A food packer fills round packs, 83 mm across, 33 mm high and up to 0.2 kg, into lidded board trays by hand. The work strains wrists, and the line stops when people are short. They need a packing cell with robot arms that takes flat blanks and loose packs and delivers filled, glued-shut cartons.

Each carton is 220 by 280 by 105 mm and holds 18 packs in three layers. Its blank is 680 by 490 mm, of 1.5 mm board, with corner tabs, a lid and a glue flap. Packs arrive in single file. A later carton size may need change parts, but not a new cell.

The site provides the interlocked outer fence, and the control cabinet is a separate order. After an emergency stop, staff must be able to free a trapped person without restarting the drives.

The maker builds packaging machinery. It has its own machining, sheet-metal, welding, painting and assembly shops, and regular suppliers for castings, forgings, mouldings, extrusions, gears, heat treatment, plating and catalogue parts.

| Target or limit | Value |
|---|---|
| Output | 6 cartons a minute |
| Blanks between refills | 2 hours' worth |
| Load on an arm, tool included | 40 kg |
| Tool mounting | ISO 9409-1-100-6-M8 |
| Standing machine, infeed and discharge included | within 5 by 6 m |
| Mass without cabinet | 4,500 kg at most |
| Incoming pack belt | 1,095 mm above floor |
| Outgoing conveyor | 600 mm above floor |
| Supply | 400 V three-phase, 22 kVA; air at 6 bar |
| Hall | dry, 10 to 30 °C |
| Product openings | safety distances of ISO 13857 |
| Cells built | 20 a year |
| Works cost | €250,000 a cell |

**Design reasoning**

**How many arms, and where**

Six cartons a minute is 108 packs a minute, so I can't handle packs singly. I work on two cartons at once, 500 mm apart. The loading head takes six packs from a single-file row, turns 180°, takes six more with its other side, and sets one layer in both cartons. I allow 5.9 s for that, so three layers take 17.7 s a pair, or 6.8 cartons a minute. Forming two trays takes another 5.5 s. One arm doing both would need 23.2 s a pair, which is 5.2 a minute before any tool change. So there are two arms, one forming and one loading.

Both stand along one side of a straight carton line, which leaves the other side open for blanks and packs. With its discharge the machine is about 5.15 m long. An infeed in the same direction would add some 1.9 m outside the frame and break the 6 m limit, so it enters at a right angle. The carton belts run at 950 mm. The open trays then end at 1,055, below the incoming packs, and a 22° chute brings cartons down to the site's conveyor.

Two hours is 720 blanks. In one stack of 1.5 mm board that is 1,080 mm; in two it is 540 mm each, which fits chains with 914 mm centres and gives the forming head a pair at a time. The blanks stand upright. A picker draws the front two clear by 100 mm, then swings them 82° to lie flat.

**An arm that keeps its head level**

The heads only need position and rotation about the vertical. A six-axis arm would spend two driven joints on staying level; two parallelograms of rods do it without motors. Four driven axes remain.

The loading arm's longest working reach, shoulder to wrist, is 1,540 mm. Two 750 mm links give 1,500 and fall short, so the links are 800.

An elbow motor and reducer would hang about 35 kg on the upper arm and cost the shoulder 35 × 9.81 × 0.8 = 275 N·m. I keep both drives at the shoulder. The upper-arm shaft passes through the elbow's hollow reducer, and a 200 mm crank and a rod work the forearm.

With estimated masses and the full 40 kg, the axes stand like this:

- Shoulder: 119 kg at the elbow and a 55 kg arm at mid-length need (119 × 0.8 + 55 × 0.4) × 9.81 = 1,150 N·m. A 15.9 N·m motor through 125:1, at 80% efficiency, gives 1,590 rated.
- Elbow: (63 × 0.8 + 16 × 0.4) × 9.81 = 557 N·m, against 980 rated.
- Waist: it moves only about 4° in the loading cycle. With some 190 kg·m² at full reach, 980 N·m gives 5 rad/s², before the drive's own inertia is counted. That is generous, but it lets waist and elbow share motor, gears, case and reducer.
- Flange: the loading head and its packs, 22.4 kg taken at 0.35 m, are at most 2.7 kg·m². Half a turn in 0.8 s, capped at 350°/s, takes 21 rad/s² and 59 N·m, against 105 rated. A full 40 kg at that radius would take about 105 N·m, the whole rating.

At the elbow's peak of 2,450 N·m, with the links 20° apart, the rod carries 2,450 / (0.2 × sin 20°) = 36 kN. That calls for spherical roller bearings of 44 kN static capacity in its eyes. The rod is weakest across an eye, where the 76 mm ring round the 52 mm bearing leaves 24 × 22.8 + 32 × 2.2 = 618 mm², or 58 MPa. The levelling rods carry no drive torque and get double-row ball bearings.

The shoulder shaft is 42CrMo4. Its 65 mm end has a 7 mm key seat; treated as 58 mm round, it sees 102 MPa of shear at 3,900 N·m. Neither this nor the rod's 58 MPa counts notches or fatigue, which are still to be worked out.

The upper arm is ductile iron, as it takes a shrunk, keyed hub. The forearm is cast aluminium, because its weight hangs beyond the elbow. Four 12 mm dowels on an 84 mm circle carry the torque into it: 14.6 kN each over 15 mm of wall, or 81 MPa.

**Folding and gluing on the move**

The forming head carries the blanks over four upward nozzles, then pushes them through a die with 213 by 276 mm mandrels. The die works by height. Horns at 1,155 mm turn up the tabs, end ploughs at 1,132 lift the end walls, and cheeks at 1,120 close the long walls over the tabs. Two air jaws then press the corners, 1.3 s after the first bead. A 25 mm cylinder gives 290 N at 6 bar, about 70 N on each of four corners.

Two toothed belts with welded lugs carry the trays. Each has 400 teeth at 20 mm, or 8,000 mm: exactly sixteen pockets. A 500 mm index in 0.7 s needs 4.1 m/s²; for at most 40 kg that is 164 N, plus friction and the motor's own inertia, and the drive gives about 785 N. Fixed bent rods lay the lid back, fold the flap and turn the lid over, so closing needs only one press cylinder. The lid gun sits between the last two stations, so each flap is glued during the index that takes it to the press.

The belts slide on polyethylene strips 3,440 mm long. Held near the middle, a strip moves 1,630 × 0.00015 × 20 = 4.9 mm at its farthest screw over the hall's range. The other screws sit in slots of ±6 mm.

**Making twenty a year**

Twenty cells mean forty of each arm casting. The cost aim rules out permanent moulds, so links and turret are sand-cast with cores, with 2° draft on the links and about 3 mm of stock on machined faces. Pedestals are laser-cut, bent and welded from 10 mm plate, with 20 mm flanges. The four walls weigh about 155 kg; cast 20 mm thick they would weigh about 280 kg and need a large pattern. The frame is welded from 8 mm hollow section for the same reasons, and its pedestal pads are faced after welding. Gear cases are milled from plate. The gear pair runs at up to 17 m/s, so it is hobbed, case-hardened and ground.

Motors, reducers, bearings, cylinders, belts, chains and the hot-melt unit are bought.

**Leads, assembly and service**

Arm leads rise through a 62 mm bore in the waist. Those for the head follow the levelling rod, except for the loading arm's air hoses, which are clipped along its links. A coil of two and a half turns takes the flange's rotation. Heated glue hoses pass under the line at a bend radius of 160 mm.

The frame is welded, painted and levelled first, then fitted with magazine and line. Each waist drive is built on its top plate and lowered into its pedestal. The shoulder drives go on as one unit, then the upper arm, forearm, rods and head. Setting pins zero the three main axes, and a gauge the flange. A panel behind each pedestal holds the connectors and the keyed brake-release buttons, fed by a battery-backed rail that a stop doesn't cut.

**Against the brief**

- Output: 6.8 a minute on planned motion times; to be tested.
- Blanks: met, 540 mm of stack on 914 mm chains.
- 40 kg: met by the rated torques at rest. In motion it is to be tested. Tilt on the waist reducer may reach about 4,600 N·m, so the hollow reducers are ordered with main bearings for 4,900. On estimated masses that 6% doesn't show that they hold: the tilt must be worked out again from weighed parts, and larger bearings ordered if it comes out higher.
- Tool mounting: met, six M8 on a 100 mm circle round a 63 mm recess.
- Floor area: met, about 4.1 by 5.15 m standing. The arms can reach about 2.1 m from their waists, which the site's fence must enclose.
- Mass: met by estimate, 3,600 kg against 4,500; to be weighed.
- Pack belt at 1,095: met. Discharge: met, the chute's floor ends about 17 mm above the conveyor.
- Supply: air met, as the cylinders are reckoned at 6 bar. About 36 kW of motors and heater is installed, so 22 kVA depends on staggered peaks. The cycle's load has to be worked out and the controller made to keep it within 22 kVA; then to be tested.
- Hall temperature: met for the strips, 4.9 mm in slots of ±6, and for the motors, as standard ones are rated to 40 °C.
- ISO 13857: the infeed meets it, with 859 mm from mouth to nose roller against 850 for its 40 mm high opening. The discharge is missed: its tunnel's mouth is 850 mm from the guard, but a 240 by 175 mm opening is larger than that distance covers. The mouth is also only √(0.91² + 1.62²) = 1.86 m from the loading arm's waist, so it lies inside the site's fence. Before release the cell needs a light curtain where the cartons leave that fence, which lets cartons through and stops the cell for anything else; its distance from the arms' reach depends on the stopping time, which is still to be measured. The magazine's side is open too, and blanks need more than the 120 mm that the standard covers, so the site must be asked for an interlocked gate for refilling.
- Freeing a trapped person: missed so far. The arms' brakes have keyed release buttons, to be tested with the cabinet, but with 40 kg on, a level upper arm bears down with 1,150 / 0.8 = 1.4 kN at the elbow once its brake opens, too much to hold by hand, so a sling or prop has yet to be designed. The brakes of the line and picker drives have no release buttons on the machine, so the cabinet is ordered with a keyed button for each, on the same battery-backed rail.
- New carton size: met with change parts for sizes close to this one; the discharge tunnel is 240 mm wide inside. They include die, mandrels and jaws, and for a new length also belts, because the lugs are welded on.
- Twenty a year: the processes suit it.
- Works cost: not costed, so the €250,000 stays open until the parts list is priced. Sand castings, welded plate, shared drives and fixed folding rods serve it.

One more hazard is left: only the controller keeps upper arm and forearm 20 to 160° apart. Past that, the 40 mm wide drive rod strikes the elbow lever's 76 mm hub at asin((20 + 38) / 200) = 17°, or the 82 mm spacer on the shoulder shaft at 180° − asin((20 + 41) / 200) = 162°. This keeps the links off their dead centres, but it is steel on steel: with the brakes released, a falling arm could break the rod, and the forearm could drop on someone. Before release each arm needs buffered stops for this angle, which act before the rod strikes and don't overload it. The controller's limits can be drawn in to make room, as the longest reach of 1,540 mm needs the links no closer to straight than 31°. This need is missed so far, as the stops' place and buffers are still to be worked out: levers and rods sweep past both joints, and whether a stop catches the crank or the forearm, the other's momentum still passes through the rod near its dead centre. The model doesn't yet have these stops or the light curtain.

design.py (build123d, millimetres) builds the pieces and their assembly, and ends with product, the parts list, where each made piece names the folder of its shop programs. Its other words: bodies: what moves as one, the first standing still; joins: how the copies of a body hold; joints: a tree, each at 0 in the pose drawn; stops: copies that meet at the end of a range; loops: pins that close a linkage; couples: gears, screws, belts and cables; cables: drawn only; order: each copy with the way it comes from, and how far; show: about six seconds of the product at work; yearly: how many are made in a year; spec: the ratings, loads, sizes and flows of such a product; drives: what moves each axis; tools: tool points with their payload; tolerances: datums, sizes and fits that matter, by piece. Part 1 of 7:

FILE: design.py
"""Two-arm top-load packing cell: two four-axis parallel-link arms over a carton line, with blank magazine and product infeed."""

import functools
import math
from collections import defaultdict, namedtuple
from contextlib import contextmanager

from build123d import *


# ---------------------------------------------------------------- Standard sizes
PITCH = {3: 0.5, 4: 0.7, 5: 0.8, 6: 1, 8: 1.25, 10: 1.5, 12: 1.75, 14: 2, 16: 2, 20: 2.5, 24: 3}
CLEAR = {3: 3.4, 4: 4.5, 5: 5.5, 6: 6.6, 8: 9, 10: 11, 12: 13.5, 14: 16, 16: 17.5, 20: 22}
COUNTERBORE = {5: 9.5, 6: 11, 8: 15, 10: 18, 12: 21}
CAP_HEAD = {3: 5.5, 4: 7, 5: 8.5, 6: 10, 8: 13, 10: 16, 12: 18, 14: 21, 16: 24, 20: 30}
BUTTON_HEAD = {5: 9.5, 6: 10.5, 8: 14}
WIDE_WASHER = {6: 1.6, 8: 2, 14: 3}  # ISO 7093 thickness
HEX_KEY = {3: 2.5, 4: 3, 5: 4, 6: 5, 8: 6, 10: 8, 12: 10, 14: 12, 16: 14, 20: 17}
SLIP, WIDE_SLIP = 0.04, 0.1  # taken off a spigot, and off one of over 90
PILOT_PLAY = 0.06  # added to the seat (F8) for the pilot of a bought motor or reducer (h7)
TIGHT, GRIP, LEAD_IN = 0.08, 0.01, 0.6  # interference of a shrunk hub (u6) and of a bearing ring (k5, M7); chamfer at each seat
HUB_KEYWAY, DOWEL, ELBOW_DOWEL, BASE_DOWEL = {6: 3.3, 8: 3.3, 14: 3.8, 18: 4.4}, 6, 12, 14  # DIN 6885 depth by key width; ISO 2338 pins
CLOCK_HOLE = 6.2  # for the dowel of a reducer's output: the pilot centres, the screws carry the torque, and the dowel clocks
DRAFT, STOCK = 2, 3  # of the sand castings

# ---------------------------------------------------------------- Arm: axes
Pose = namedtuple("Pose", "name y riser waist upper fore")
ARM_X = 200
NEAR = Pose("near", 1220, 200, 0, 26, -74)
FAR = Pose("far", 3270, 0, -12, 20, -54)
SHOULDER_X, SHOULDER_Z, LINK, FLANGE_DROP = -100, 650, 800, 230
# The arm's own ranges; in the cell, the controller's zones keep the heads off pedestals, line and guards
WAIST_RANGE, UPPER_RANGE, FORE_RANGE, FLANGE_RANGE = (-160, 160), (-33, 82), (-125, -15), (-270, 270)
CRANK, LEVEL_ARM, POST_ANGLE, LINK_ANGLE = 200, 180, 102, 20

# Inner and outer face of each layer of the arm, measured along the shoulder axis from the waist axis
PLATE = 25
PLATE_S = (159, 184)
CRANK_S = (227, 267)
ROD_S = (271, 296)
LEVER_S = (300, 320)
UPPER_S = (324, 434)
WRIST_S = (416, 436)
LINK_S = (440, 500)
ELBOW_S = (504, 524)
FORE_S = (530, 620)
FLANGE_S = 341

# ---------------------------------------------------------------- Arm: drives
Servo = namedtuple("Servo", "flange pilot circle screw shaft reach key stator brake encoder")
BIG_SERVO = Servo(130, 110, 145, 8, 28, 59, 8, 170, 45, 35)
SHOULDER_SERVO = BIG_SERVO._replace(stator=182)
WRIST_SERVO = Servo(80, 70, 90, 5, 19, 38, 6, 100, 35, 25)
Cyclo = namedtuple("Cyclo", "flange thick pilot back front output face circle count screw out_circle out_screw recess")
HOLLOW = Cyclo(250, 22, 210, 22, 42, 180, 48, 230, 12, 10, 146, 12, 74)
SOLID = Cyclo(238, 26, 202, 28, 46, 176, 52, 220, 8, 10, 140, 12, 50)
SMALL = Cyclo(145, 18, 124, 19, 38, 105, 46, 135, 8, 6, 84, 8, 22)
HOLLOW_RATIO, SOLID_RATIO, SMALL_RATIO, OUTPUT_SCREWS = 36.75, 125, 57, 8
MODULE, GEAR_TEETH, PINION_TEETH, BACKLASH = 2.5, 108, 40, 0.12
GEAR_CENTRES = MODULE * (GEAR_TEETH + PINION_TEETH) / 2
GEAR_WIDTH, GEAR_BORE, GEAR_KEY, GEAR_BACK = 22, 90, 14, 53
GEAR_HUB, GEAR_RIM, GEAR_RECESS = 124, 250, 8
PINION_HUB, PINION_WIDTH = 18, 24
CASE_DEPTH, CASE_POCKET, CASE_RECESS, CASE_BOLT_R, CASE_DOWEL_SEAT, CASE_SLOT = 64, 34, 4, 150, 14, 8
SHAFT_D, SEAL_D, SEAL_WIDTH = 70, 90, 10
O_RING_BORE, O_RING_CORD, O_RING_GROOVE = 118, 3, (4.2, 2.4)
RING_LENGTH, RING_FLOAT, BELL_LENGTH = 57, 0.6, 46
INPUT_SCREW, INPUT_THREAD, INPUT_SHORT = 8, 20, 4.1  # centre thread of the motor shafts; a reducer's input ends so far short of its flange's face
SOLID_S = PLATE_S[0] - CASE_DEPTH - RING_LENGTH - SOLID.thick

# ---------------------------------------------------------------- Arm: bearings and pivots
Bearing = namedtuple("Bearing", "bore outside width journal seat")
CRANK_BEARING, SLEEVE_BEARING, TAPER_BEARING, EYE_BEARING, DRIVE_BEARING = (
    Bearing(bore, outside, width, round(bore + GRIP, 2), round(outside - GRIP, 2))
    for bore, outside, width in ((70, 110, 20), (95, 130, 18), (50, 72, 15), (25, 52, 20.6), (25, 52, 23)))
CRANK_SHOULDER, SLEEVE_SHOULDER, TAPER_SHOULDER, ELBOW_BORE = 98, 120, 66, 64
CRANK_SEAL_SINK = CRANK_BEARING.width + 3  # from the crank's outer face to the back of its lip seal
Key = namedtuple("Key", "shaft width height length sunk")
SHOULDER_KEY, ELBOW_KEY = Key(65, 18, 11, 70, 7), Key(45, 14, 9, 63, 5.5)
LEVER_HUB, LEVER_HUB_S, CLAMP_RING = 76, (CRANK_S[0], 297), (106, 8)
SHOULDER_HUB, SLEEVE_SINK, SLEEVE_SPIGOT, SLEEVE_RELIEF, SLEEVE_CIRCLE = 86, 2, 8, 0.4, 84
ELBOW_FLANGE, ELBOW_RECESS, ELBOW_WALL, ELBOW_CIRCLE, ELBOW_MOUTH = 110, 14, 16, 84, 112
WRIST_SEATS, WRIST_SPIGOT, WRIST_CIRCLE, ABUTMENT, SHIM = (17, 36), 36, 56, 58, 1
EYE_SEAT, EYE_BORE, EYE_SPACER, EYE_COVER, PIN_SEAT, PIN_HEAD = 22.8, 44, 6.2, (76, 3), 6, 5
Pivot = namedtuple("Pivot", "title bearing pin seat screw")
LEVEL_PIVOT, DRIVE_PIVOT = Pivot("Eye", EYE_BEARING, "Pivot pin", PIN_SEAT, 50), Pivot("Drive", DRIVE_BEARING, "Drive pin", 22, 70)
CAP, CAP_MOUTH, CAP_RIM = 5, 84, 7

# ---------------------------------------------------------------- Arm: links, column, turret and hood
Casting = namedtuple("Casting", "root tip half edge wall bosses plugs")
UPPER_ARM = Casting(100, 80, 55, 26, 9, (62, 78), ((190, -1), (400, -1), (630, -1)))
FOREARM = Casting(71, 58, 45, 12, 7, (74, 61), ((170, -1), (410, -1), (650, -1)))
LEVEL_LINK = Casting(42, 42, 30, 9, 7, (45, 45), ((200, 1), (410, -1), (650, -1)))
BOSS, CORE_HOLE, VENT = 3, 40, 5.5
COLUMN_D, COLUMN_WALL, COLUMN_GAP, COLUMN_TOP, COLUMN_SPIGOT, COLUMN_CIRCLE = 273, 8, 4, 320, 184, 216
OIL_RISER_R, OIL_RISER, OIL_WAY, OIL_WAY_Z = 45, (8.5, 18), 7, 12  # the way in the column's foot from the waist reducer to its breather
TURRET_HEIGHT, TURRET_FLOOR, TURRET_PORT = 150, 22, 110
HOOD_SHEET, HOOD_LENGTH = 2, 486
HOOD_RIM = COLUMN_TOP + TURRET_HEIGHT + HOOD_SHEET - SHOULDER_Z
HOOD_PATH = [(330, HOOD_RIM), (300, 288), (-20, 288), (-165, 80), (-165, -75), (-105, HOOD_RIM)]
CABLE_PORT, CABLE_PORT_D = (20, 245), 44
BUFFER_ANGLES, BUFFER_R, STOP_FOOT, STOP_NECK = (FORE_RANGE[0] - 30, FORE_RANGE[1] + 30), 160, (40, 41), (28, 26)
WAIST_STOP_R, WAIST_LUG = 165, (185, 50)  # the lug meets its buffer 4 degrees past each end of the range
EAR_R, EAR_TIP, EAR_PLATE, EAR_STOP_ANGLE, EAR_STOP_FOOT, EAR_STOP_NECK = 152, 15, 20, 154, (50, 113), (38, 26)
EAR_ANGLES = (EAR_STOP_ANGLE - UPPER_RANGE[1] - 20, EAR_STOP_ANGLE - UPPER_RANGE[0] + 20)  # the ears meet theirs 3 degrees past it
# Each encoder is zeroed with a setting pin through two reamed holes, which line up at these angles; the flange takes a two-pin gauge
ZERO_WAIST_R, ZERO_UPPER, ZERO_FORE, ZERO_CRANK_R = 170, 68, -90, 165
COIL_R, COIL_TURNS, COIL_CLIP_Y = (115, 160), 2.5, -210
CLIP_STATIONS, ROD_TIES = (230, 600), (380, 540)
WRIST_BLOCK, WRIST_HALF, FLANGE_D, FLANGE_THICK = 40, 74, 125, 24
WRIST_DROP = FLANGE_DROP - FLANGE_THICK - SMALL.face
TOOL_CIRCLE, TOOL_RECESS = 100, 63  # ISO 9409-1-100-6-M8

# ---------------------------------------------------------------- The work
# A carton of 1.5 board, with its lid on the rear wall and a glue flap on the front one; the tabs of its end walls are glued inside these two.
# It takes three layers of six round packs, with 1.5 to spare under the flap
CARTON_X, CARTON_Y, CARTON_Z, CARTON_FLAP, CARTON_BOARD, CARTON_PITCH = 220, 280, 105, 30, 1.5, 500
CORNER_TAB, CORNER_BEAD = 30, 70  # the bead crosses each tab so far above the floor
PACK_D, PACK_Z = 83, 33
LINE_X, FORMING_Y, LOADING_Y = 1110, 1095, 2595  # each head serves the two stations half a pitch before and behind
TRACK_X = (LINE_X - CARTON_X / 2 - 2, LINE_X + CARTON_X / 2 + 2)
BLANK_Y = (FORMING_Y - CARTON_PITCH / 2, FORMING_Y + CARTON_PITCH / 2)

# ---------------------------------------------------------------- Vacuum head
ADAPTER, HEAD_BEAM, POST_Y, HEAD_POST = 16, (90, 660, 70), CARTON_PITCH / 2, 50
LONG_POST, SHORT_POST = 300, 70
CROSS_ARM, CUP_RAIL, CUP_X, UNION_Y = (200, 60, 15), (40, 1100, 12), 80, 520
CUP_STATIONS = [side * POST_Y + y for side in (-1, 1) for y in (-108, -48, 48, 108)]
MANDREL, MANDREL_PILLAR, MANDREL_SPAN = (CARTON_X - 4 * CARTON_BOARD - 1, CARTON_Y - 2 * CARTON_BOARD - 1, 8), 130, 84
ANVIL, ANVIL_SLEEVE = 12, 55
CUP_PLATE, PACK_X, PACK_STATIONS = (150, 210), 55, (-PACK_D, 0, PACK_D)
MAST, GAUGE_Z, EJECTOR_Z = (130, 400, 10), 150, 285

# ---------------------------------------------------------------- Frame and pedestals
BEAM, END_BEAM, TUBE_WALL = (100, 200), (100, 300), 8
FRAME_Z, SIDE_X, END_Y = 280, (30, 1930), (10, 4110)
DECK, END_TOP = FRAME_Z + BEAM[1], FRAME_Z + END_BEAM[1]
FRONT = END_Y[0] - BEAM[0] / 2
CROSS_Y = (300, 940, 1600, 1900, 2990, 3650)
BEARER_Y, BEARER_X = (300, 940, 1900, 2990, 3650), (450, 1500)
BEARER_TOP = DECK + BEAM[1]
FEET = [(x, y) for x in (SIDE_X[0], 1650) for y in (END_Y[0], CROSS_Y[3], END_Y[1])]
PEDESTAL, PEDESTAL_SHEET, PEDESTAL_FLANGE, PEDESTAL_SHIFT = (420, 600, 1055), 10, 20, 50
FOOT_BOLT_X, FOOT_BOLT_Y = 160, 330
PANEL, PANEL_Z = (400, 440, 4), 330
POWER_AT, SIGNAL_AT, AIR_AT, KEYS_AT, BOARD_AT, BATTERY_AT = (-110, -110), (0, -110), (110, -110), (-90, 20), (70, 90), (-110, 130)
EARTH_AT = (-155, -30)
BOARD, BOARD_HOLES, STANDOFF = (150, 80, 1.6), (140, 70), 12
SUPPLY_PLUG, RELEASE_PLUG, KEY_PLUG, CONTROL_PLUG, BRAKE_PLUGS = (-48, -2), (-62, -2), (-48, -18), (58, -23), [(x, 24) for x in (-24, -2, 20, 42)]
POST, SLIM_POST, POST_WALL, GUARD = 80, 60, 6, 6
GUARD_TOP, POST_TOP = 2000, 1830
CORNER_X, CORNER_BACK, CORNER_TOP, CORNER_SHEET, LID = (-20, 400), 460, 950, 8, 10
AIR_X, AIR_FRONT, AIR_Z, AIR_SHELF = (1506, 1966), -212, (172, 790), 20
CORNER_POSTS = ((95, 10), (345, 10))
FRONT_POST, FRONT_POST_TOP, REAR_POST = (1600, -66), 1690, (19, 830)
SIDE_POST_X, SIDE_POST_Y, END_POST_X, TUNNEL_POSTS = 1915, (1935, 2325, 2990, 4030), 700, (LINE_X - 156, LINE_X + 156)
GUARD_FOOT, MAGAZINE_GUARD_FOOT, GUARD_Z, LOW_GUARD_Z, BOX_EARS = 620, 680, (1000, 1310, 1560, 1660), 710, 250
UPRIGHT_X, UPRIGHT, CARRIER_X = (385, 640), 10, (590, 790)
DUCT_X, DUCT_Y, DUCT_LENGTH, DUCT_DEPTH, DUCT_SHEET = (1320, 1600), 150, 1750, 60, 2
MELTER_AT, MELTER_Z, STAND, STAND_FOOT = (250, 1900), 2020, 200, (230, 20)

# ---------------------------------------------------------------- Carton line
LINE_TOP, LINE_BELT, LUG, LUG_GAP, POCKETS, LINE_SHAFT = 950, (50, 3), (12, 34), CARTON_Y + 2, 16, 25
LONG_KEY, SHORT_KEY = Key(LINE_SHAFT, 8, 7, 50, 4), Key(LINE_SHAFT, 8, 7, 28, 4)
PULLEY_D, PULLEY_TEETH, BELT_TEETH, BELT_PITCH, PULLEY_HUB, PULLEY_WIDTH = 200.9, 32, 400, 20, (60, 22), 56  # DIN 7721 T20
TOOTH_HEIGHT, TOOTH_ROOT, TOOTH_TIP = 5, 10.1, 6.5
LINE_Y, BELT_X, RAIL_X, DECK_RAIL_X = (220, 3900), (LINE_X - 80, LINE_X + 80), (LINE_X - 185, LINE_X + 185), 480
RAIL, RAIL_Y, DECK_Y = (60, 220, 10), (270, 3990), (460, 3760)
RAIL_TOP = BEARER_TOP + RAIL[1]
PULLEY_Z = LINE_TOP - LINE_BELT[1] - PULLEY_D / 2
TAIL_PLATE, TAIL_PLATE_END, TAIL_BOLT_Y, TAIL_TAKE_UP, JACK_Y, JACK_BLOCK, JACK_RISE = 15, 415, (330, 385), (-8, 8), 435, (20, 60, 20), 10
TIE, PLOUGH_TIES, GUIDE_TIES, PRESS_TIES = (60, 20), (520, 1670), (2150, 2900), (3450, 3720)
GUN_Y = 3515  # between the last two stations, so that a flap is glued only on its way into the press
TIE_Y = sorted((FORMING_Y, GUN_Y, *PLOUGH_TIES, *GUIDE_TIES, *PRESS_TIES))
TIE_TOP = RAIL_TOP + TIE[1]
STRIP_FLOAT = 6  # so far each way the wear strips' screws slide in the ties, as the strips grow and shrink with heat
PLOUGH, GUIDE, PLOUGH_POST, GUIDE_POST, PRESS_POST = (25, 12), (60, 40), 115, 85, 400
PLOUGH_X, GUIDE_X, SLOT_END_X = ((TRACK_X[0] - half, TRACK_X[1] + half) for half in (PLOUGH[0] / 2, GUIDE[0] / 2, 40))
LID_RAIL_X, ROD_X, LID_ROD_X, ROD, ROD_BEND = (560, 790), (900, 1316), 735, 12, 30
STRIP_Y, PLOUGH_Y, GUIDE_Y, PRESS_GUIDE_Y, PRESS_Y = (340, 3780), (20, 2020), (2080, 3150), (3160, 3990), (3380, 3990)
GUIDE_Z, PLOUGH_Z, PRESS_Z, PRESS_PLATE, LID_Z = TIE_TOP + GUIDE_POST, TIE_TOP + PLOUGH_POST, TIE_TOP + PRESS_POST, 12, LINE_TOP + CARTON_Z
PRESS_AT, PRESS_STROKE, SHOE, SHOE_PILLAR = (LINE_X, LOADING_Y + 2.5 * CARTON_PITCH), 75, (230, 8), 55
RAM, RAM_DEAD, RAM_GAP, RAM_PLATE = (90, 42), 45, 8, 14  # guided cylinders
CHUTE_KNEE, CHUTE_SLOPE, TUNNEL, TUNNEL_SHEET = (4045, LINE_TOP - 5), 22, (240, 175, 920), 3
TUNNEL_FLANGE, CHUTE_PLAY, CHUTE_LEG_Y, CHUTE_LEG, CHUTE_PAD, LEG_FOOT_Z, LEG_NUT = 6, 1.5, 4800, (40, 40, 3), 6, 150, 20
EYE_POST, EYE_POST_Y, EYE_POST_Z, EYE_ARM = 50, 1760, (720, 1390), (500, 20, 10)
FLANGE_BOLTS, GEARMOTOR_BOLTS, GEARBOX = 99, 70, 130

# ---------------------------------------------------------------- Forming die, a change part; across and along the line from its own middle
# A blank on its way down meets the horns, which turn its tabs up, then the end ploughs, and last the cheeks, which close the long walls over the tabs
HORN_TOP, END_PLOUGH_TOP, DIE_TOP, DIE_FOOT = 1155, 1132, 1120, 1089
DIE_PLATE, DIE_EDGE, DIE_END, HORN_Y, END_PLOUGH = 20, 6, (500, 540), (145, 195), (50, 20, 8)
DIE_FACE, LID_GAP = TRACK_X[1] - LINE_X, 14  # the upright lid leaves through the gap between end ploughs and rear cheek
DIE_BOLT_Z, DIE_FOOT_Z, DIE_LEG = (1104, 1134), (805, 875), 40
JAW_Z, JAW_STROKE, JAW_OPEN, JAW_LAND, JAW_SPINE = LINE_TOP + CORNER_BEAD, 30, 20, 10, 40
JAW_STAND_X, JAW_STAND_BOLT_X = (195, 275), 206
NOZZLE_X, NOZZLE_TOP, GUN_DEPTH, GUN_PORTS = 25, 44, 45, (380, 395, 425)  # of the corner gun, from its seat on the front cheek; ports for lead, air and hose
GLUE_HOSE, GLUE_HOSE_BEND = 38, 160  # heated hot-melt hose DN 8: its outside diameter and least bend radius

# ---------------------------------------------------------------- Product lane and infeed
BELT_TOP, BELT, INSIDE, CHEEK = 1095, (90, 2), 100, 5
ROLLER_D, DRUM_D, SPACER, BED, TAKE_UP, SNUB_AT = 50, 80, 40, 5, (-14, 6), (2420, 1000)
ROLLER_Z = BELT_TOP - BELT[1] - ROLLER_D / 2
NOSE_D, NOSE_AT, FENCE_TOP, LANE_TAKE_UP, DRUM_TAKE_UP = 20, (1481, 1084.5), BELT_TOP + 25, (-14, 22), 15
ROW_END_Y, ROW_EYE_Y = LOADING_Y - POST_Y - 1.5 * PACK_D, 3060
LANE_X, LANE_Y, LANE_DRUM_Z = 1420, (1700, 3950), BELT_TOP - BELT[1] - DRUM_D / 2
INFEED_Y, INFEED_DRUM_Z, CHEEK_Z, LEG_X = 3840, 875, (965, 1115), 3430
INFEED = ((1530, 2950, 2680), (3010, 3400, 3280), (3460, 3850, 3620))  # first roller, last roller and drum of each belt
GAP_EYE_X = 2520
EYE_X = (2000, 2130, GAP_EYE_X, 3400)
SADDLE, SADDLE_X, SADDLE_TOP = 15, (1730, SIDE_X[1]), 980
LEG_BASE, LEG_STEM, LEG_CLAMP_Z = (110, 12), (30, 250), (187, 240)
COVER, COVER_X, COVER_Z, COVER_EARS = 12, (1490, 2350), BELT_TOP + 40, (1560, 1890, 2300)  # ISO 13857: 850 from its mouth to the nose roller

# ---------------------------------------------------------------- Magazine and adjusters
MAGAZINE_PLATE, PACKER = 20, 5
MAGAZINE_Y = (CROSS_Y[0] + BEAM[0] / 2 + PACKER + MAGAZINE_PLATE, CROSS_Y[3] - BEAM[0] / 2 - PACKER - MAGAZINE_PLATE)
MAGAZINE_TOP, MAGAZINE_TOE = (1790, 1490), (1960, 490)
CHAIN_Y, CHAIN_AT, CHAIN_CENTRES, CHAIN_RISE = [y + off for y in BLANK_Y for off in (-130, 120)], (1870, 650), 914.4, 8
SPROCKET_D, SPROCKET_TEETH, MAGAZINE_RAIL = 84, 20, 12
CHAIN_R, LEDGE, LIP = (34.7, 46.5), 85, 5  # the edges of the plates of ISO 606 08B-1 chain; the ledge ends at the front blank
FLARE, FLARE_ANGLE, FOOT_GUIDE, FOOT_GUIDE_Y, RAIL_SLEEVE, GUIDE_SHIM = 60, 20, 4, (28, 98), 18, 0.5
BRACKET, BRACKET_BOLTS = (60, 20, 120), [(SIDE_X[1], DECK + z) for z in (25, 95)]
CROSS_SHAFT, CROSS_SHAFTS = 30, [(1605, 535), (1655, 545)]
PICKER_AT, PICKER_Y, PICKER_PLATE, PICKER_ARM, PICKER_SWING = (1400, 850), (990, 1570), 20, (60, 50), 90 - CHAIN_RISE
PICKER_SEAT, PICKER_STROKE, PICKER_LEAN, PICKER_CUPS, PICKER_EJECTOR = 21, 100, 15, (-90, 90), (1545, 740)
CRANK_AT, WHEEL_AT = (420, 360), (240, 730)
Slide = namedtuple("Slide", "carriage spindle")  # from the mounting face to the carriage, and to the spindle's end
GATE_SLIDE, STOP_SLIDE = Slide(490, 160), Slide(264, 62)
SLIDE_TRAVEL, SLIDE_FACE, SLIDE_SPINDLE, SLIDE_LEAD = 65, 32, 18, 4
STOP_PITCH, STOP_BAR, STOP_X, YOKE = 220, (440, 50, 36), 650, 12

# ---------------------------------------------------------------- Materials and finishes
STEEL, STRONG, ALLOY, SHAFTING = "mild steel S235", "structural steel S355", "alloy steel 42CrMo4", "steel C45"
GEAR_STEEL = "case-hardening steel 16MnCr5"
ALUMINIUM, PROFILE, STAINLESS = "aluminium 6061-T6", "aluminium 6063-T6", "stainless steel 304"
IRON, CAST_ALUMINIUM = "ductile iron", "aluminium A356"
BEIGE, OLIVE, CREAM, GREY = "#cdbd8f paint", "#a39a6e paint", "#f1eedc paint", "#8d8f86 paint"
YELLOW, DARK, SLATE = "#fdc22d paint", "#372d39 paint", "#3a3f42 paint"
BLACKENED, BRIGHT, ANODISED, HARD_ANODISED = "blackened steel", "zinc steel", "aluminium", "dark grey anodised aluminium"
UP, DOWN, RIGHT, LEFT, BACK, FORTH = (0, 0, 1), (0, 0, -1), (1, 0, 0), (-1, 0, 0), (0, 1, 0), (0, -1, 0)
ON_BASE = (Align.CENTER, Align.CENTER, Align.MIN)


# ================================================================ Patterns and features
def polar(radius, angle):
    return radius * math.cos(math.radians(angle)), radius * math.sin(math.radians(angle))


def ring(count, circle, start=0, x=0):
    """Points spaced evenly on a bolt circle about (x, 0)."""
    return [(x + u, v) for u, v in (polar(circle / 2, start + 360 * k / count) for k in range(count))]


def grid(wide, high, at=(0, 0)):
    """The corners of a rectangle; two points if one side is 0."""
    return sorted({(at[0] + u * wide / 2, at[1] + v * high / 2) for u in (-1, 1) for v in (-1, 1)})


def roomy(pilot):
    return round(pilot + PILOT_PLAY, 2)


def span(pair):
    return pair[1] - pair[0]


def middle(pair):
    return (pair[0] + pair[1]) / 2


def hull(*discs):
    """The outline stretched round discs (x, y, radius), which are listed anticlockwise; one with a negative radius presses it in."""
    normals = []
    for a, b in zip(discs, discs[1:] + discs[:1]):
        heading = math.atan2(b[1] - a[1], b[0] - a[0])
        normals.append(math.degrees(heading - math.acos((a[2] - b[2]) / math.dist(a[:2], b[:2]))))

    def rim(disc, angle):
        return Vector(disc[:2]) + Vector(polar(disc[2], angle))

    with BuildSketch(mode=Mode.PRIVATE) as outline:
        with BuildLine():
            for k, disc in enumerate(discs):
                arrive, leave = normals[k - 1], normals[k]
                ThreePointArc(rim(disc, arrive), rim(disc, arrive + (leave - arrive) % math.copysign(360, disc[2]) / 2), rim(disc, leave))
                Line(rim(disc, leave), rim(discs[(k + 1) % len(discs)], leave))
        make_face()
    return outline.sketch


def polygon(corners, radius=0):
    with BuildSketch(mode=Mode.PRIVATE) as outline:
        with BuildLine():
            Polyline(*corners, close=True)
        make_face()
        if radius:
            fillet(outline.vertices(), radius)
    return outline.sketch


def between(xs, ys, radius=0):
    return polygon([(xs[0], ys[0]), (xs[1], ys[0]), (xs[1], ys[1]), (xs[0], ys[1])], radius)


def oblong(wide, high, radius=0, at=(0, 0)):
    return between((at[0] - wide / 2, at[0] + wide / 2), (at[1] - high / 2, at[1] + high / 2), radius)


def pad(sketch, thick, z=0, mode=Mode.ADD):
    extrude(sketch.moved(Pos(0, 0, z)), thick, dir=UP, mode=mode)


def pocket(sketch, thick, z=0):
    pad(sketch, thick, z, Mode.SUBTRACT)


def mouths(points, z, way):
    return Locations(*[Plane((*point, z)[:3], z_dir=way) for point in points])


def studs(points, d, length, z=0, way=UP):
    with mouths(points, z, way):
        Cylinder(d / 2, length, align=ON_BASE)


def holes(points, d, depth, z=0, way=UP):
    """Holes that run along way from points (x, y) at height z, or from points (x, y, z)."""
    with mouths(points, z, way):
        Cylinder(d / 2, depth, align=ON_BASE, mode=Mode.SUBTRACT)


def tapped(points, size, depth, z=0, way=UP):
    """Blind threads, drilled two pitches deeper."""
    holes(points, size, depth, z, way)
    holes(points, size - PITCH[size], depth + 2 * PITCH[size], z, way)


def pin_holes(points, depth, z=0, way=UP, d=DOWEL, reaming=0.2):
    """Blind holes for dowels, gauge pins and stems, which end in the drill's point."""
    holes(points, d, depth, z, way)
    with mouths(points, z, way), Locations((0, 0, depth)):
        Cone((d - reaming) / 2, 0, 0.3 * (d - reaming), align=ON_BASE, mode=Mode.SUBTRACT)


def seats(points, d, depth, z=0, way=UP, lead=LEAD_IN):
    """Bores with a lead-in."""
    holes(points, d, depth, z, way)
    with mouths(points, z, way):
        Cone(d / 2 + lead, d / 2, lead, align=ON_BASE, mode=Mode.SUBTRACT)


def counterbored(points, size, depth, z=0, way=UP):
    holes(points, CLEAR[size], depth, z, way)
    holes(points, COUNTERBORE[size], size + 1, z, way)


def countersunk(points, size, depth, z=0, way=UP):
    seats(points, CLEAR[size], depth, z, way, (2.24 * size - CLEAR[size]) / 2)


def slot(a, b, wide, thick):
    pocket(hull((*a, wide / 2), (*b, wide / 2)), thick)


def take_up(points, size, thick, travel=TAKE_UP):
    """Slots along X, in which a roller or idler is drawn out until its belt or chain is taut."""
    for x, y in points:
        slot(*[(x + shift, y) for shift in travel], CLEAR[size], thick)


def bent_rod(corners):
    with BuildLine(mode=Mode.PRIVATE) as path:
        FilletPolyline(*corners, radius=ROD_BEND)
    with BuildSketch(Plane(corners[0], z_dir=Vector(corners[1]) - Vector(corners[0])), mode=Mode.PRIVATE) as section:
        Circle(ROD / 2)
    sweep(section.sketch, path.wire())


def turned(outside, inside=(), z=0, lead=LEAD_IN, mode=Mode.ADD):
    """A round body along Z from z. outside and inside list its steps as (diameter, length); outer corners are chamfered."""
    def stairs(steps):
        points, level = [], z
        for d, length in steps:
            points += [Vector(d / 2, level), Vector(d / 2, level + length)]
            level += length
        return points

    corners = stairs(outside) + stairs(inside or [(0, sum(length for _, length in outside))])[::-1]
    section = []
    for before, corner, after in zip(corners[-1:] + corners, corners, corners[1:] + corners[:1]):
        come, go = corner - before, after - corner
        if lead and corner.X and come.cross(go).Z > 0 and min(come.length, go.length) > 1.5 * lead:
            section += [corner - come.normalized() * lead, corner + go.normalized() * lead]
        else:
            section.append(corner)
    revolve(Plane.XZ * polygon(section), Axis.Z, mode=mode)


def hollow_section(wide, high, wall, length, z=0):
    pad(oblong(wide, high, 2 * wall), length, z)
    pocket(oblong(wide - 2 * wall, high - 2 * wall, wall), length, z)


def folded(path, sheet, length):
    """Sheet bent to the left round a path, which is its inside face; the inside radius is 1.5 sheets."""
    corners = [Vector(point) for point in path]
    ways = [(b - a).normalized() for a, b in zip(corners, corners[1:])]
    outs = [Vector(way.Y, -way.X) for way in ways]
    outer = [corner + (a + b) * (sheet / (1 + a.dot(b))) for corner, a, b in zip(corners, outs[:1] + outs, outs + outs[-1:])]
    with BuildSketch(mode=Mode.PRIVATE) as section:
        add(polygon(corners + outer[::-1]))
        for bends, radius in ((corners[1:-1], 1.5 * sheet), (outer[1:-1], 2.5 * sheet)):
            fillet([section.vertices().sort_by_distance(bend)[0] for bend in bends], radius)
    pad(section.sketch, length)


def keyway(bore, width, length, z=0, angle=0):
    pocket(Rot(0, 0, angle) * between((0, bore / 2 + HUB_KEYWAY[width]), (-width / 2, width / 2)), length, z)


def key_seat(key, z):
    floor = Plane((key.shaft / 2 - key.sunk, 0, z), x_dir=UP, z_dir=RIGHT)
    extrude(floor * key_outline(key), key.height, dir=RIGHT, mode=Mode.SUBTRACT)


def key_outline(key):
    return hull(*[(x, y, key.width / 2) for x, y in grid(key.length - key.width, 0)])


def hexagon(flats):
    return polygon(ring(6, flats / math.cos(math.pi / 6)))


def involute(teeth):
    """A 20 degree spur gear with a tooth on +X."""
    pitch, pressure = MODULE * teeth / 2, math.radians(20)
    radii = (pitch - 1.25 * MODULE, pitch, pitch + MODULE)

    def half_tooth(radius):
        roll = math.acos(min(1, pitch * math.cos(pressure) / radius))
        return math.degrees((math.pi * MODULE / 2 - BACKLASH) / (2 * pitch) + math.tan(pressure) - pressure - math.tan(roll) + roll)

    with BuildSketch(mode=Mode.PRIVATE) as outline:
        edges = []
        for k in range(teeth):
            rise, fall, following = ([polar(r, 360 * n / teeth + side * half_tooth(r)) for r in radii] for n, side in ((k, -1), (k, 1), (k + 1, -1)))
            edges += [Edge.make_three_point_arc(*rise), Edge.make_line(rise[2], fall[2])]
            edges += [Edge.make_three_point_arc(*fall[::-1]), Edge.make_line(fall[0], following[0])]
        make_face(edges)
    return outline.sketch


# ---------------------------------------------------------------- Hole patterns that two pieces share
CENTRE, LINK_END = [(0, 0)], [(LINK, 0)]
MOTOR_AT = [(GEAR_CENTRES, 0)]
CASE_BOLTS = [polar(CASE_BOLT_R, side * angle) for side in (-1, 1) for angle in (60, 100, 140)] + [(-CASE_BOLT_R, 0)] + grid(0, 176, MOTOR_AT[0])
CASE_DOWELS = [polar(CASE_BOLT_R, side * 80) for side in (-1, 1)]
CASE_PLUGS, PLATE_PLUG = [polar(132, side * 135) for side in (1, -1)], (215, 0)
HOLLOW_BOLTS, HOLLOW_OUTPUT = ring(HOLLOW.count, HOLLOW.circle, 15), ring(OUTPUT_SCREWS, HOLLOW.out_circle, 22.5)
SOLID_BOLTS, SOLID_OUTPUT = ring(SOLID.count, SOLID.circle, 22.5), ring(SOLID.count, SOLID.out_circle, 22.5)
SMALL_BOLTS, SMALL_OUTPUT = ring(SMALL.count, SMALL.circle, 22.5), ring(6, SMALL.out_circle, 15)
COLUMN_BOLTS, COLUMN_DOWEL = ring(8, COLUMN_CIRCLE, 22.5), ring(1, COLUMN_CIRCLE)
COLUMN_DRAINS, GEAR_PULLERS = ring(4, COLUMN_CIRCLE, 45), ring(4, (GEAR_BORE + GEAR_HUB) / 2, 45)
EAR_BOLTS, EAR_DOWELS, EAR_STOP = ring(6, 100, 30), ring(2, 100, 60), polar(EAR_R, EAR_STOP_ANGLE)
SLEEVE_DOWELS, FOOT_DOWELS, TOP_DOWELS = ring(3, SLEEVE_CIRCLE), grid(0, 2 * FOOT_BOLT_Y), grid(0, 560)
TURRET_BOLTS = [(side * x, z) for side in (-1, 1) for x, z in ((100, 45), (100, 120), (150, 120))]
TURRET_DOWELS = grid(150, 0, (0, 82))
SLEEVE_BOLTS, ELBOW_BOLTS, WRIST_BOLTS = ring(6, SLEEVE_CIRCLE, 30), ring(8, ELBOW_CIRCLE, 22.5), ring(4, WRIST_CIRCLE, 45)
ELBOW_DOWELS = ring(4, ELBOW_CIRCLE, 45)
BLOCK_AT = (0, WRIST_BLOCK / 2 - WRIST_DROP)
BLOCK_BOLTS, BLOCK_DOWELS = grid(110, 20, BLOCK_AT), grid(60, 0, BLOCK_AT)
TOOL_BOLTS, TOOL_DOWEL, BEAM_BOLTS = ring(6, TOOL_CIRCLE, 30), [(TOOL_CIRCLE / 2, 0)], grid(72, 170)
POST_AT, LINK_PIN = polar(LEVEL_ARM, POST_ANGLE), polar(LEVEL_ARM, LINK_ANGLE)
BUFFERS = [polar(BUFFER_R, angle) for angle in BUFFER_ANGLES]
MANIFOLD_AT, CRANK_TOOLING = (150, 255), grid(40, 50, (135, 0))
MANIFOLD_BOLTS, ROD_TOOLING = grid(130, 0), [(x, 0) for x in (80, 330, 560, 720)]
TOP_BOLTS, FOOT_TOOLING = grid(380, 560) + grid(380, 180), grid(350, 520) + grid(350, 180)
PANEL_BOLTS = grid(370, 410) + grid(370, 0)
SOCKET_BOLTS, KEYPAD_BOLTS, BATTERY_BOLTS = grid(32, 110), grid(138, 0), grid(76, 0)
MAST_BOLTS, EJECTOR_BOLTS = grid(72, 0), grid(90, 0)
RAM_END_BOLTS, RAM_TOOL_BOLTS, RAM_SIDE_BOLTS = grid(36, 28), grid(36, 0), grid(36, 40, (0, 40))
EYE_BOLTS, FAR_EYE_BOLTS = (ring(3, 64, x=x) for x in (0, LINK))


def servo_bolts(servo, x=0):
    return ring(4, servo.circle, 45, x)


def output_dowel(cyclo):
    return ring(1, cyclo.out_circle, 45)


def cap_bolts(mouth):
    return ring(3, mouth + 2 * CAP_RIM, 60)


def hood_bolts():
    """Places on the shoulder plate's edge, each with its outward direction."""
    places = []
    for side, share in ((0, 0.15), (0, 0.85), (1, 0.2), (1, 0.8), (2, 0.85), (4, 0.5)):
        a, b = Vector(HOOD_PATH[side]), Vector(HOOD_PATH[side + 1])
        way = (b - a).normalized()
        places.append((a + (b - a) * share + Vector(0, 0, PLATE / 2), Vector(way.Y, -way.X)))
    return places


# ---------------------------------------------------------------- Parts list
PIECES, MAKERS = {}, {}


def made(name, material, finish):
    """Enters the piece that the function below builds in the parts list."""
    def enter(maker):
        PIECES[name] = {"folder": maker.__name__.removeprefix("make_"), "material": material, "finish": finish}
        MAKERS[name] = maker
        return maker
    return enter


def bought(name, article, *sizes, **facts):
    """Enters a bought part; sizes go to the function below."""
    def enter(maker):
        PIECES[name] = {"bought": article, **facts}
        MAKERS[name] = functools.partial(maker, *sizes)
        return maker
    return enter


def threads(points, size, depth, z=0, way=UP, male=False):
    starts = [Vector((*point, z)[:3]) for point in points]
    return [{"male": male, "d": size, "pitch": PITCH[size], "from": list(start), "to": list(start + Vector(way) * depth)} for start in starts]


# ================================================================ Arm: pedestal
@made("Pedestal foot", STEEL, OLIVE)
def make_pedestal_foot():
    wide, deep, _ = PEDESTAL
    with BuildPart() as foot:
        pad(oblong(wide + 20, 2 * FOOT_BOLT_Y + 70, 20), PEDESTAL_FLANGE)
        pocket(oblong(wide - 120, deep - 120, 40), PEDESTAL_FLANGE)
        holes(grid(2 * FOOT_BOLT_X, 2 * FOOT_BOLT_Y), CLEAR[20], PEDESTAL_FLANGE)
        holes(FOOT_DOWELS, BASE_DOWEL, PEDESTAL_FLANGE)
        holes(FOOT_TOOLING, CLEAR[8], PEDESTAL_FLANGE)  # they hold the foot on the table
    return foot.part


SHELL_X, SHELL_Y = PEDESTAL[0] / 2 - PEDESTAL_SHEET, PEDESTAL[1] / 2 - PEDESTAL_SHEET
PEDESTAL_PATH = [(-SHELL_X, -SHELL_Y), (SHELL_X, -SHELL_Y), (SHELL_X, SHELL_Y), (-SHELL_X, SHELL_Y)]


@made("Pedestal shell", STEEL, OLIVE)
def make_pedestal_shell():
    with BuildPart() as shell:
        folded(PEDESTAL_PATH, PEDESTAL_SHEET, PEDESTAL[2])
    return shell.part


@made("Pedestal back", STEEL, OLIVE)
def make_pedestal_back():
    with BuildPart() as back:
        pad(between((-SHELL_Y - 4, SHELL_Y + 4), (0, PEDESTAL[2])), PEDESTAL_SHEET)
        pocket(oblong(PANEL[0] - 60, PANEL[1] - 60, 20, (0, PANEL_Z)), PEDESTAL_SHEET)  # service opening
        holes([(x, y + PANEL_Z) for x, y in PANEL_BOLTS], 6, PEDESTAL_SHEET)
    return back.part


@made("Pedestal collar", STEEL, OLIVE)
def make_pedestal_collar():
    wide, deep, _ = PEDESTAL
    with BuildPart() as collar:
        pad(oblong(wide, deep, 12), PEDESTAL_FLANGE)
        pocket(oblong(wide - 80, deep - 80, 30), PEDESTAL_FLANGE)
        holes(TOP_BOLTS, 12, PEDESTAL_FLANGE)
        holes(TOP_DOWELS, BASE_DOWEL, PEDESTAL_FLANGE)
    return collar.part


@made("Connector panel", STEEL, GREY)
def make_connector_panel():
    wide, high, sheet = PANEL
    with BuildPart() as panel:
        pad(oblong(wide, high, 10), sheet)
        holes(PANEL_BOLTS + [EARTH_AT], CLEAR[6], sheet)
        for x, y in (POWER_AT, SIGNAL_AT):
            pocket(oblong(36, 90, 3, (x, y)), sheet)
            holes([(x + u, y + v) for u, v in SOCKET_BOLTS], 4, sheet)
        holes([AIR_AT], 17, sheet)
        holes([KEYS_AT], 22, sheet)
        for (x, y), bolts in ((KEYS_AT, KEYPAD_BOLTS), (BATTERY_AT, BATTERY_BOLTS)):
            holes([(x + u, y + v) for u, v in bolts], 4, sheet)
        holes(grid(*BOARD_HOLES, BOARD_AT), 3, sheet)
    return panel.part


@made("Brake board", "FR4", "green plastic")
def make_brake_board():
    with BuildPart() as board:
        pad(oblong(*BOARD[:2]), BOARD[2])
        holes(grid(*BOARD_HOLES), 3.2, BOARD[2])
    return board.part


# ================================================================ Arm: the hollow drive of waist and crank
def drive_face():
    """Pilot and threads for a hollow reducer on top of a plate, and for its gear case below."""
    seats(CENTRE, roomy(HOLLOW.pilot), PLATE, PLATE, DOWN)
    holes(HOLLOW_BOLTS, HOLLOW.screw, PLATE)
    holes(CASE_BOLTS, 8, PLATE)
    holes(CASE_DOWELS, DOWEL, PLATE)
    holes([PLATE_PLUG], 10, PLATE)


def motor_face(z, way, depth, x=0):
    """Pilot and O-ring groove for a large servo."""
    seats([(x, 0)], roomy(BIG_SERVO.pilot), depth, z, way)
    wide, deep = O_RING_GROOVE
    with BuildSketch(Plane((x, 0, z), z_dir=way), mode=Mode.PRIVATE) as groove:
        Circle(O_RING_BORE / 2 + wide)
        Circle(O_RING_BORE / 2, mode=Mode.SUBTRACT)
    extrude(groove.sketch, deep, mode=Mode.SUBTRACT)


@made("Top plate", STEEL, BEIGE)
def make_top_plate():
    with BuildPart() as plate:
        pad(oblong(PEDESTAL[1], PEDESTAL[0], 12, (PEDESTAL_SHIFT, 0)), PLATE)
        holes([(y + PEDESTAL_SHIFT, x) for x, y in TOP_BOLTS], CLEAR[12], PLATE)
        holes([(y + PEDESTAL_SHIFT, x) for x, y in TOP_BOLTS], COUNTERBORE[12], 13, PLATE, DOWN)
        holes([(y + PEDESTAL_SHIFT, x) for x, y in TOP_DOWELS], BASE_DOWEL, PLATE)
        holes([(WAIST_STOP_R, 0)], 16, PLATE)
        holes([(-ZERO_WAIST_R, 0)], DOWEL, PLATE)
        drive_face()
    return plate.part


@made("Gear case", ALUMINIUM, ANODISED)
def make_gear_case():
    with BuildPart() as case:
        pad(hull((0, 0, CASE_BOLT_R + 10), (GEAR_CENTRES, 0, 100)), CASE_DEPTH)
        pocket(hull((0, 0, 141), (GEAR_CENTRES, 0, 58)), CASE_POCKET, CASE_DEPTH - CASE_POCKET)
        holes(CENTRE, SHAFT_D + 4, CASE_DEPTH)
        seats(CENTRE, SOLID.pilot, CASE_RECESS)
        seats(CENTRE, SEAL_D, SEAL_WIDTH, CASE_RECESS)
        motor_face(0, UP, CASE_DEPTH, GEAR_CENTRES)
        tapped(servo_bolts(BIG_SERVO, GEAR_CENTRES), BIG_SERVO.screw, 19)
        tapped(SOLID_BOLTS, SOLID.screw, 23.5)
        holes(CASE_BOLTS, CLEAR[8], CASE_DEPTH)
        holes(CASE_DOWELS[:1], DOWEL, CASE_DOWEL_SEAT, CASE_DEPTH, DOWN)  # one dowel places the case, and the other clocks it in a slot
        pocket(hull(*[(*end, DOWEL / 2) for end in grid(0, CASE_SLOT - DOWEL, CASE_DOWELS[1])]), CASE_DOWEL_SEAT, CASE_DEPTH - CASE_DOWEL_SEAT)
        holes(CASE_PLUGS, 10, CASE_DEPTH - CASE_POCKET)
    return case.part


# The pair runs at up to 17 m/s in an oil bath. It is case-hardened, and bores and flanks are ground (DIN 3962 grade 6); the flanks are drawn as hobbed
@made("Centre gear", GEAR_STEEL, "steel")
def make_centre_gear():
    with BuildPart() as gear:
        pad(involute(GEAR_TEETH), GEAR_WIDTH)
        for z in (0, GEAR_WIDTH - GEAR_RECESS):  # a thin web, for low inertia
            turned([(GEAR_RIM, GEAR_RECESS)], [(GEAR_HUB, GEAR_RECESS)], z, 0, Mode.SUBTRACT)
        seats(CENTRE, GEAR_BORE - TIGHT, GEAR_WIDTH, GEAR_WIDTH, DOWN)
        keyway(GEAR_BORE, GEAR_KEY, GEAR_WIDTH)
        holes(GEAR_PULLERS, CLEAR[6], GEAR_WIDTH)  # they hold the gear on the table, and take a puller
    return gear.part


@made("Pinion", GEAR_STEEL, "steel")
def make_pinion():
    hub_d, length = 54, PINION_HUB + PINION_WIDTH
    with BuildPart() as pinion:
        studs(CENTRE, hub_d, PINION_HUB)
        pad(involute(PINION_TEETH), PINION_WIDTH, PINION_HUB)
        seats(CENTRE, BIG_SERVO.shaft, length)
        keyway(BIG_SERVO.shaft, BIG_SERVO.key, length)
        holes([(-hub_d / 2, 0, PINION_HUB / 2)], 6, hub_d / 2, way=RIGHT)
    return pinion.part


# ================================================================ Arm: column, turret and hood
COLUMN_BORE = COLUMN_D - 2 * COLUMN_WALL
OUTPUT_PILOT, COLUMN_LIP = 5, 4
BREATHER_AT = (-(COLUMN_BORE - 0.2) / 2, 0, OIL_WAY_Z)


@made("Column tube", STEEL, DARK)
def make_column_tube():
    length = COLUMN_TOP - COLUMN_WALL - COLUMN_GAP
    with BuildPart() as tube:
        turned([(COLUMN_D, length)], [(COLUMN_BORE, length)], lead=0)
        holes([(0, 0, HOLLOW.face + OIL_WAY_Z - COLUMN_GAP)], COUNTERBORE[10], COLUMN_D, way=LEFT)  # for the breather's head
    return tube.part


@made("Column foot", STEEL, DARK)
def make_column_foot():
    with BuildPart() as foot:
        turned([(COLUMN_BORE - 0.2, OUTPUT_PILOT + PLATE)], [(roomy(HOLLOW.output), OUTPUT_PILOT), (SHAFT_D, PLATE)], -OUTPUT_PILOT)
        holes(HOLLOW_OUTPUT, CLEAR[12], PLATE)
        holes(output_dowel(HOLLOW), CLOCK_HOLE, PLATE)
        holes(COLUMN_DRAINS, CLEAR[8], OUTPUT_PILOT + PLATE, -OUTPUT_PILOT)
        holes([(-OIL_RISER_R, 0)], *OIL_RISER)
        holes([(-OIL_RISER_R, 0, OIL_WAY_Z)], OIL_WAY, COLUMN_BORE / 2, way=LEFT)
        tapped([BREATHER_AT], 10, 12, way=RIGHT)
    return foot.part


@made("Column head", STEEL, DARK)
def make_column_head():
    with BuildPart() as head:
        studs(CENTRE, COLUMN_BORE - 0.2, PLATE, -PLATE)
        turned([(COLUMN_SPIGOT - WIDE_SLIP, 2 * COLUMN_LIP)], z=-COLUMN_LIP)
        holes(CENTRE, COLUMN_SPIGOT - 8, PLATE + COLUMN_LIP, -PLATE)
        holes(COLUMN_BOLTS, 12, PLATE, -PLATE)
        holes(COLUMN_DOWEL, DOWEL, PLATE, -PLATE)
    return head.part


@made("Waist lug", STEEL, DARK)
def make_waist_lug():
    reach, wide = WAIST_LUG
    with BuildPart() as lug:
        pad(between((0, reach), (-wide / 2, wide / 2), 6), PLATE)
        holes(CENTRE, COLUMN_D, PLATE)
        holes([(ZERO_WAIST_R, 0)], DOWEL, PLATE)
    return lug.part

@made("Cable tube", SHAFTING, BLACKENED)
def make_cable_tube():
    length = HOLLOW.face + 2 * PLATE + CASE_DEPTH + 6
    with BuildPart() as tube:
        turned([(SHAFT_D - SLIP, length - PLATE), (SHAFT_D + TIGHT, PLATE), (SHAFT_D + 8, 4)], [(SHAFT_D - 8, length + 4)], -length, 1)
    return tube.part


def turret_skin():
    """The outside of a bowl that flares from the column to the hood, with stock on its foot, rim and front."""
    top = TURRET_HEIGHT + STOCK
    with BuildPart(mode=Mode.PRIVATE) as skin:
        loft([Pos(0, 0, -STOCK) * between((-150, 150), (-161.5, 150), 62), Pos(0, 0, top) * between((-205, 231), (-164.5, 290), 26)], ruled=True)
    return skin.part


def turret_room():
    with BuildPart(mode=Mode.PRIVATE) as room:
        floor = Pos(0, 0, TURRET_FLOOR + 2) * between((-144, 148), (-130, 154), 48)
        loft([floor, Pos(0, 0, TURRET_HEIGHT + STOCK) * between((-190, 215), (-136, 271), 14)], ruled=True)
        fillet(room.edges().group_by(Axis.Z)[0], 6)
    return room.part


@made("Turret", IRON, DARK)
def make_turret():
    front = -PLATE_S[0]
    with BuildPart() as turret:
        add(turret_skin())
        add(turret_room(), mode=Mode.SUBTRACT)
        pad(between((-300, 300), (front, 300)), TURRET_HEIGHT, mode=Mode.INTERSECT)
        seats(CENTRE, COLUMN_SPIGOT, 5)
        holes(CENTRE, TURRET_PORT, TURRET_HEIGHT)
        holes(COLUMN_BOLTS, CLEAR[12], TURRET_FLOOR)
        pin_holes(COLUMN_DOWEL, 14)
        holes(COLUMN_BOLTS, COUNTERBORE[12], 10, TURRET_FLOOR)
        tapped([(x, front, z) for x, z in TURRET_BOLTS], 12, 18, way=BACK)
        holes([(x, front, z) for x, z in TURRET_DOWELS], DOWEL, 35, way=BACK)
    return turret.part


def on_shoulder(points):
    """Points of the turret's front, seen from the shoulder axis."""
    return [(x - SHOULDER_X, z + COLUMN_TOP - SHOULDER_Z) for x, z in points]


@made("Shoulder plate", STEEL, DARK)
def make_shoulder_plate():
    with BuildPart() as plate:
        pad(polygon(HOOD_PATH + on_shoulder([(-110, 15), (110, 15)]), 6), PLATE)
        drive_face()
        holes(on_shoulder(TURRET_BOLTS), CLEAR[12], PLATE)
        holes(on_shoulder(TURRET_DOWELS), DOWEL, PLATE)
        holes([POST_AT], CLEAR[12], PLATE)
        seats([POST_AT], WRIST_SPIGOT, PIN_SEAT, PLATE, DOWN)
        holes([CABLE_PORT], CABLE_PORT_D, PLATE)
        holes(BUFFERS, 16, PLATE)
        holes([EAR_STOP], 20, PLATE)
        holes([polar(EAR_R, ZERO_UPPER + EAR_ANGLES[0]), polar(ZERO_CRANK_R, ZERO_FORE)], DOWEL, PLATE)
        holes([(MANIFOLD_AT[0] + x, MANIFOLD_AT[1] + y) for x, y in MANIFOLD_BOLTS], 8, PLATE)
        holes([MANIFOLD_AT], 22, PLATE)
        for point, outward in hood_bolts():
            tapped([tuple(point)], 5, 12, way=-outward)
    return plate.part


@made("Hood", STEEL, DARK)
def make_hood():
    with BuildPart() as hood:
        folded(HOOD_PATH, HOOD_SHEET, HOOD_LENGTH)
        for point, outward in hood_bolts():
            holes([(point.X, point.Y, HOOD_LENGTH - PLATE / 2)], 6.5, HOOD_SHEET, way=outward)
    return hood.part


@made("Hood end", STEEL, DARK)
def make_hood_end():
    with BuildPart() as end:
        pad(polygon(HOOD_PATH, 2 * HOOD_SHEET), HOOD_SHEET)
        for y in (-140, -120, -100, 190, 210, 230):  # cooling slots
            pocket(hull((20, y, 4), (240, y, 4)), HOOD_SHEET)
    return end.part


# ================================================================ Arm: shoulder drive
@made("Reducer ring", STEEL, BLACKENED)
def make_reducer_ring():  # it floats until the crank bearing has centred the shoulder shaft; only then are its screws tightened
    spigot, pilot = CASE_RECESS - 1, SOLID.front - SOLID.thick + 2
    with BuildPart() as mount:
        turned([(SOLID.flange, RING_LENGTH), (SOLID.pilot - RING_FLOAT, spigot)], [(roomy(SOLID.pilot), pilot), (SOLID.output + 8, RING_LENGTH + spigot - pilot)])
        holes(SOLID_BOLTS, CLEAR[10], RING_LENGTH)
    return mount.part


@made("Motor bell", ALUMINIUM, ANODISED)
def make_motor_bell():
    wall = BELL_LENGTH - SOLID.back - 1
    with BuildPart() as bell:
        turned([(SOLID.flange, BELL_LENGTH)], [(roomy(BIG_SERVO.pilot), wall), (roomy(SOLID.pilot), BELL_LENGTH - wall)])
        motor_face(0, UP, wall)
        holes(servo_bolts(BIG_SERVO), BIG_SERVO.screw, wall)
        holes(SOLID_BOLTS, CLEAR[10], BELL_LENGTH)
    return bell.part


SHAFT_FLANGE_S = (SOLID_S + SOLID.face, SOLID_S + SOLID.face + 16)
SHOULDER_KEY_S = UPPER_S[0] + SHOULDER_HUB / 2


@made("Shoulder shaft", ALLOY, BLACKENED)
def make_shoulder_shaft():
    spigot, end = 4, UPPER_S[0] + SHOULDER_HUB - 1
    with BuildPart() as shaft:
        turned([(SOLID.recess - SLIP, spigot), (SOLID.out_circle + 24, span(SHAFT_FLANGE_S)), (CRANK_BEARING.journal, UPPER_S[0] - SHAFT_FLANGE_S[1]),
                (SHOULDER_KEY.shaft + TIGHT, end - UPPER_S[0])], z=SHAFT_FLANGE_S[0] - spigot)
        holes(SOLID_OUTPUT, CLEAR[12], span(SHAFT_FLANGE_S), SHAFT_FLANGE_S[0])
        holes(output_dowel(SOLID), CLOCK_HOLE, span(SHAFT_FLANGE_S), SHAFT_FLANGE_S[0])
        tapped(CENTRE, 12, 26, end, DOWN)
        key_seat(SHOULDER_KEY, SHOULDER_KEY_S)
    return shaft.part


@made("Shoulder spacer", STEEL, BLACKENED)
def make_shoulder_spacer():
    length = UPPER_S[0] - EAR_PLATE - CRANK_S[1]
    with BuildPart() as spacer:
        turned([(SHAFT_D + 12, length)], [(SHAFT_D + 0.2, length)])
    return spacer.part


@made("Shoulder washer", SHAFTING, BLACKENED)
def make_shoulder_washer():
    with BuildPart() as washer:
        turned([(CAP_MOUTH - 4, 8)], [(CLEAR[12], 8)])
    return washer.part


def pin_seat(at, thick, z, way, pivot=LEVEL_PIVOT):
    """Centring seat and thread for a pivot pin."""
    seats([at], pivot.bearing.bore, pivot.seat, z, way)
    holes([at], 12, thick, z, way)
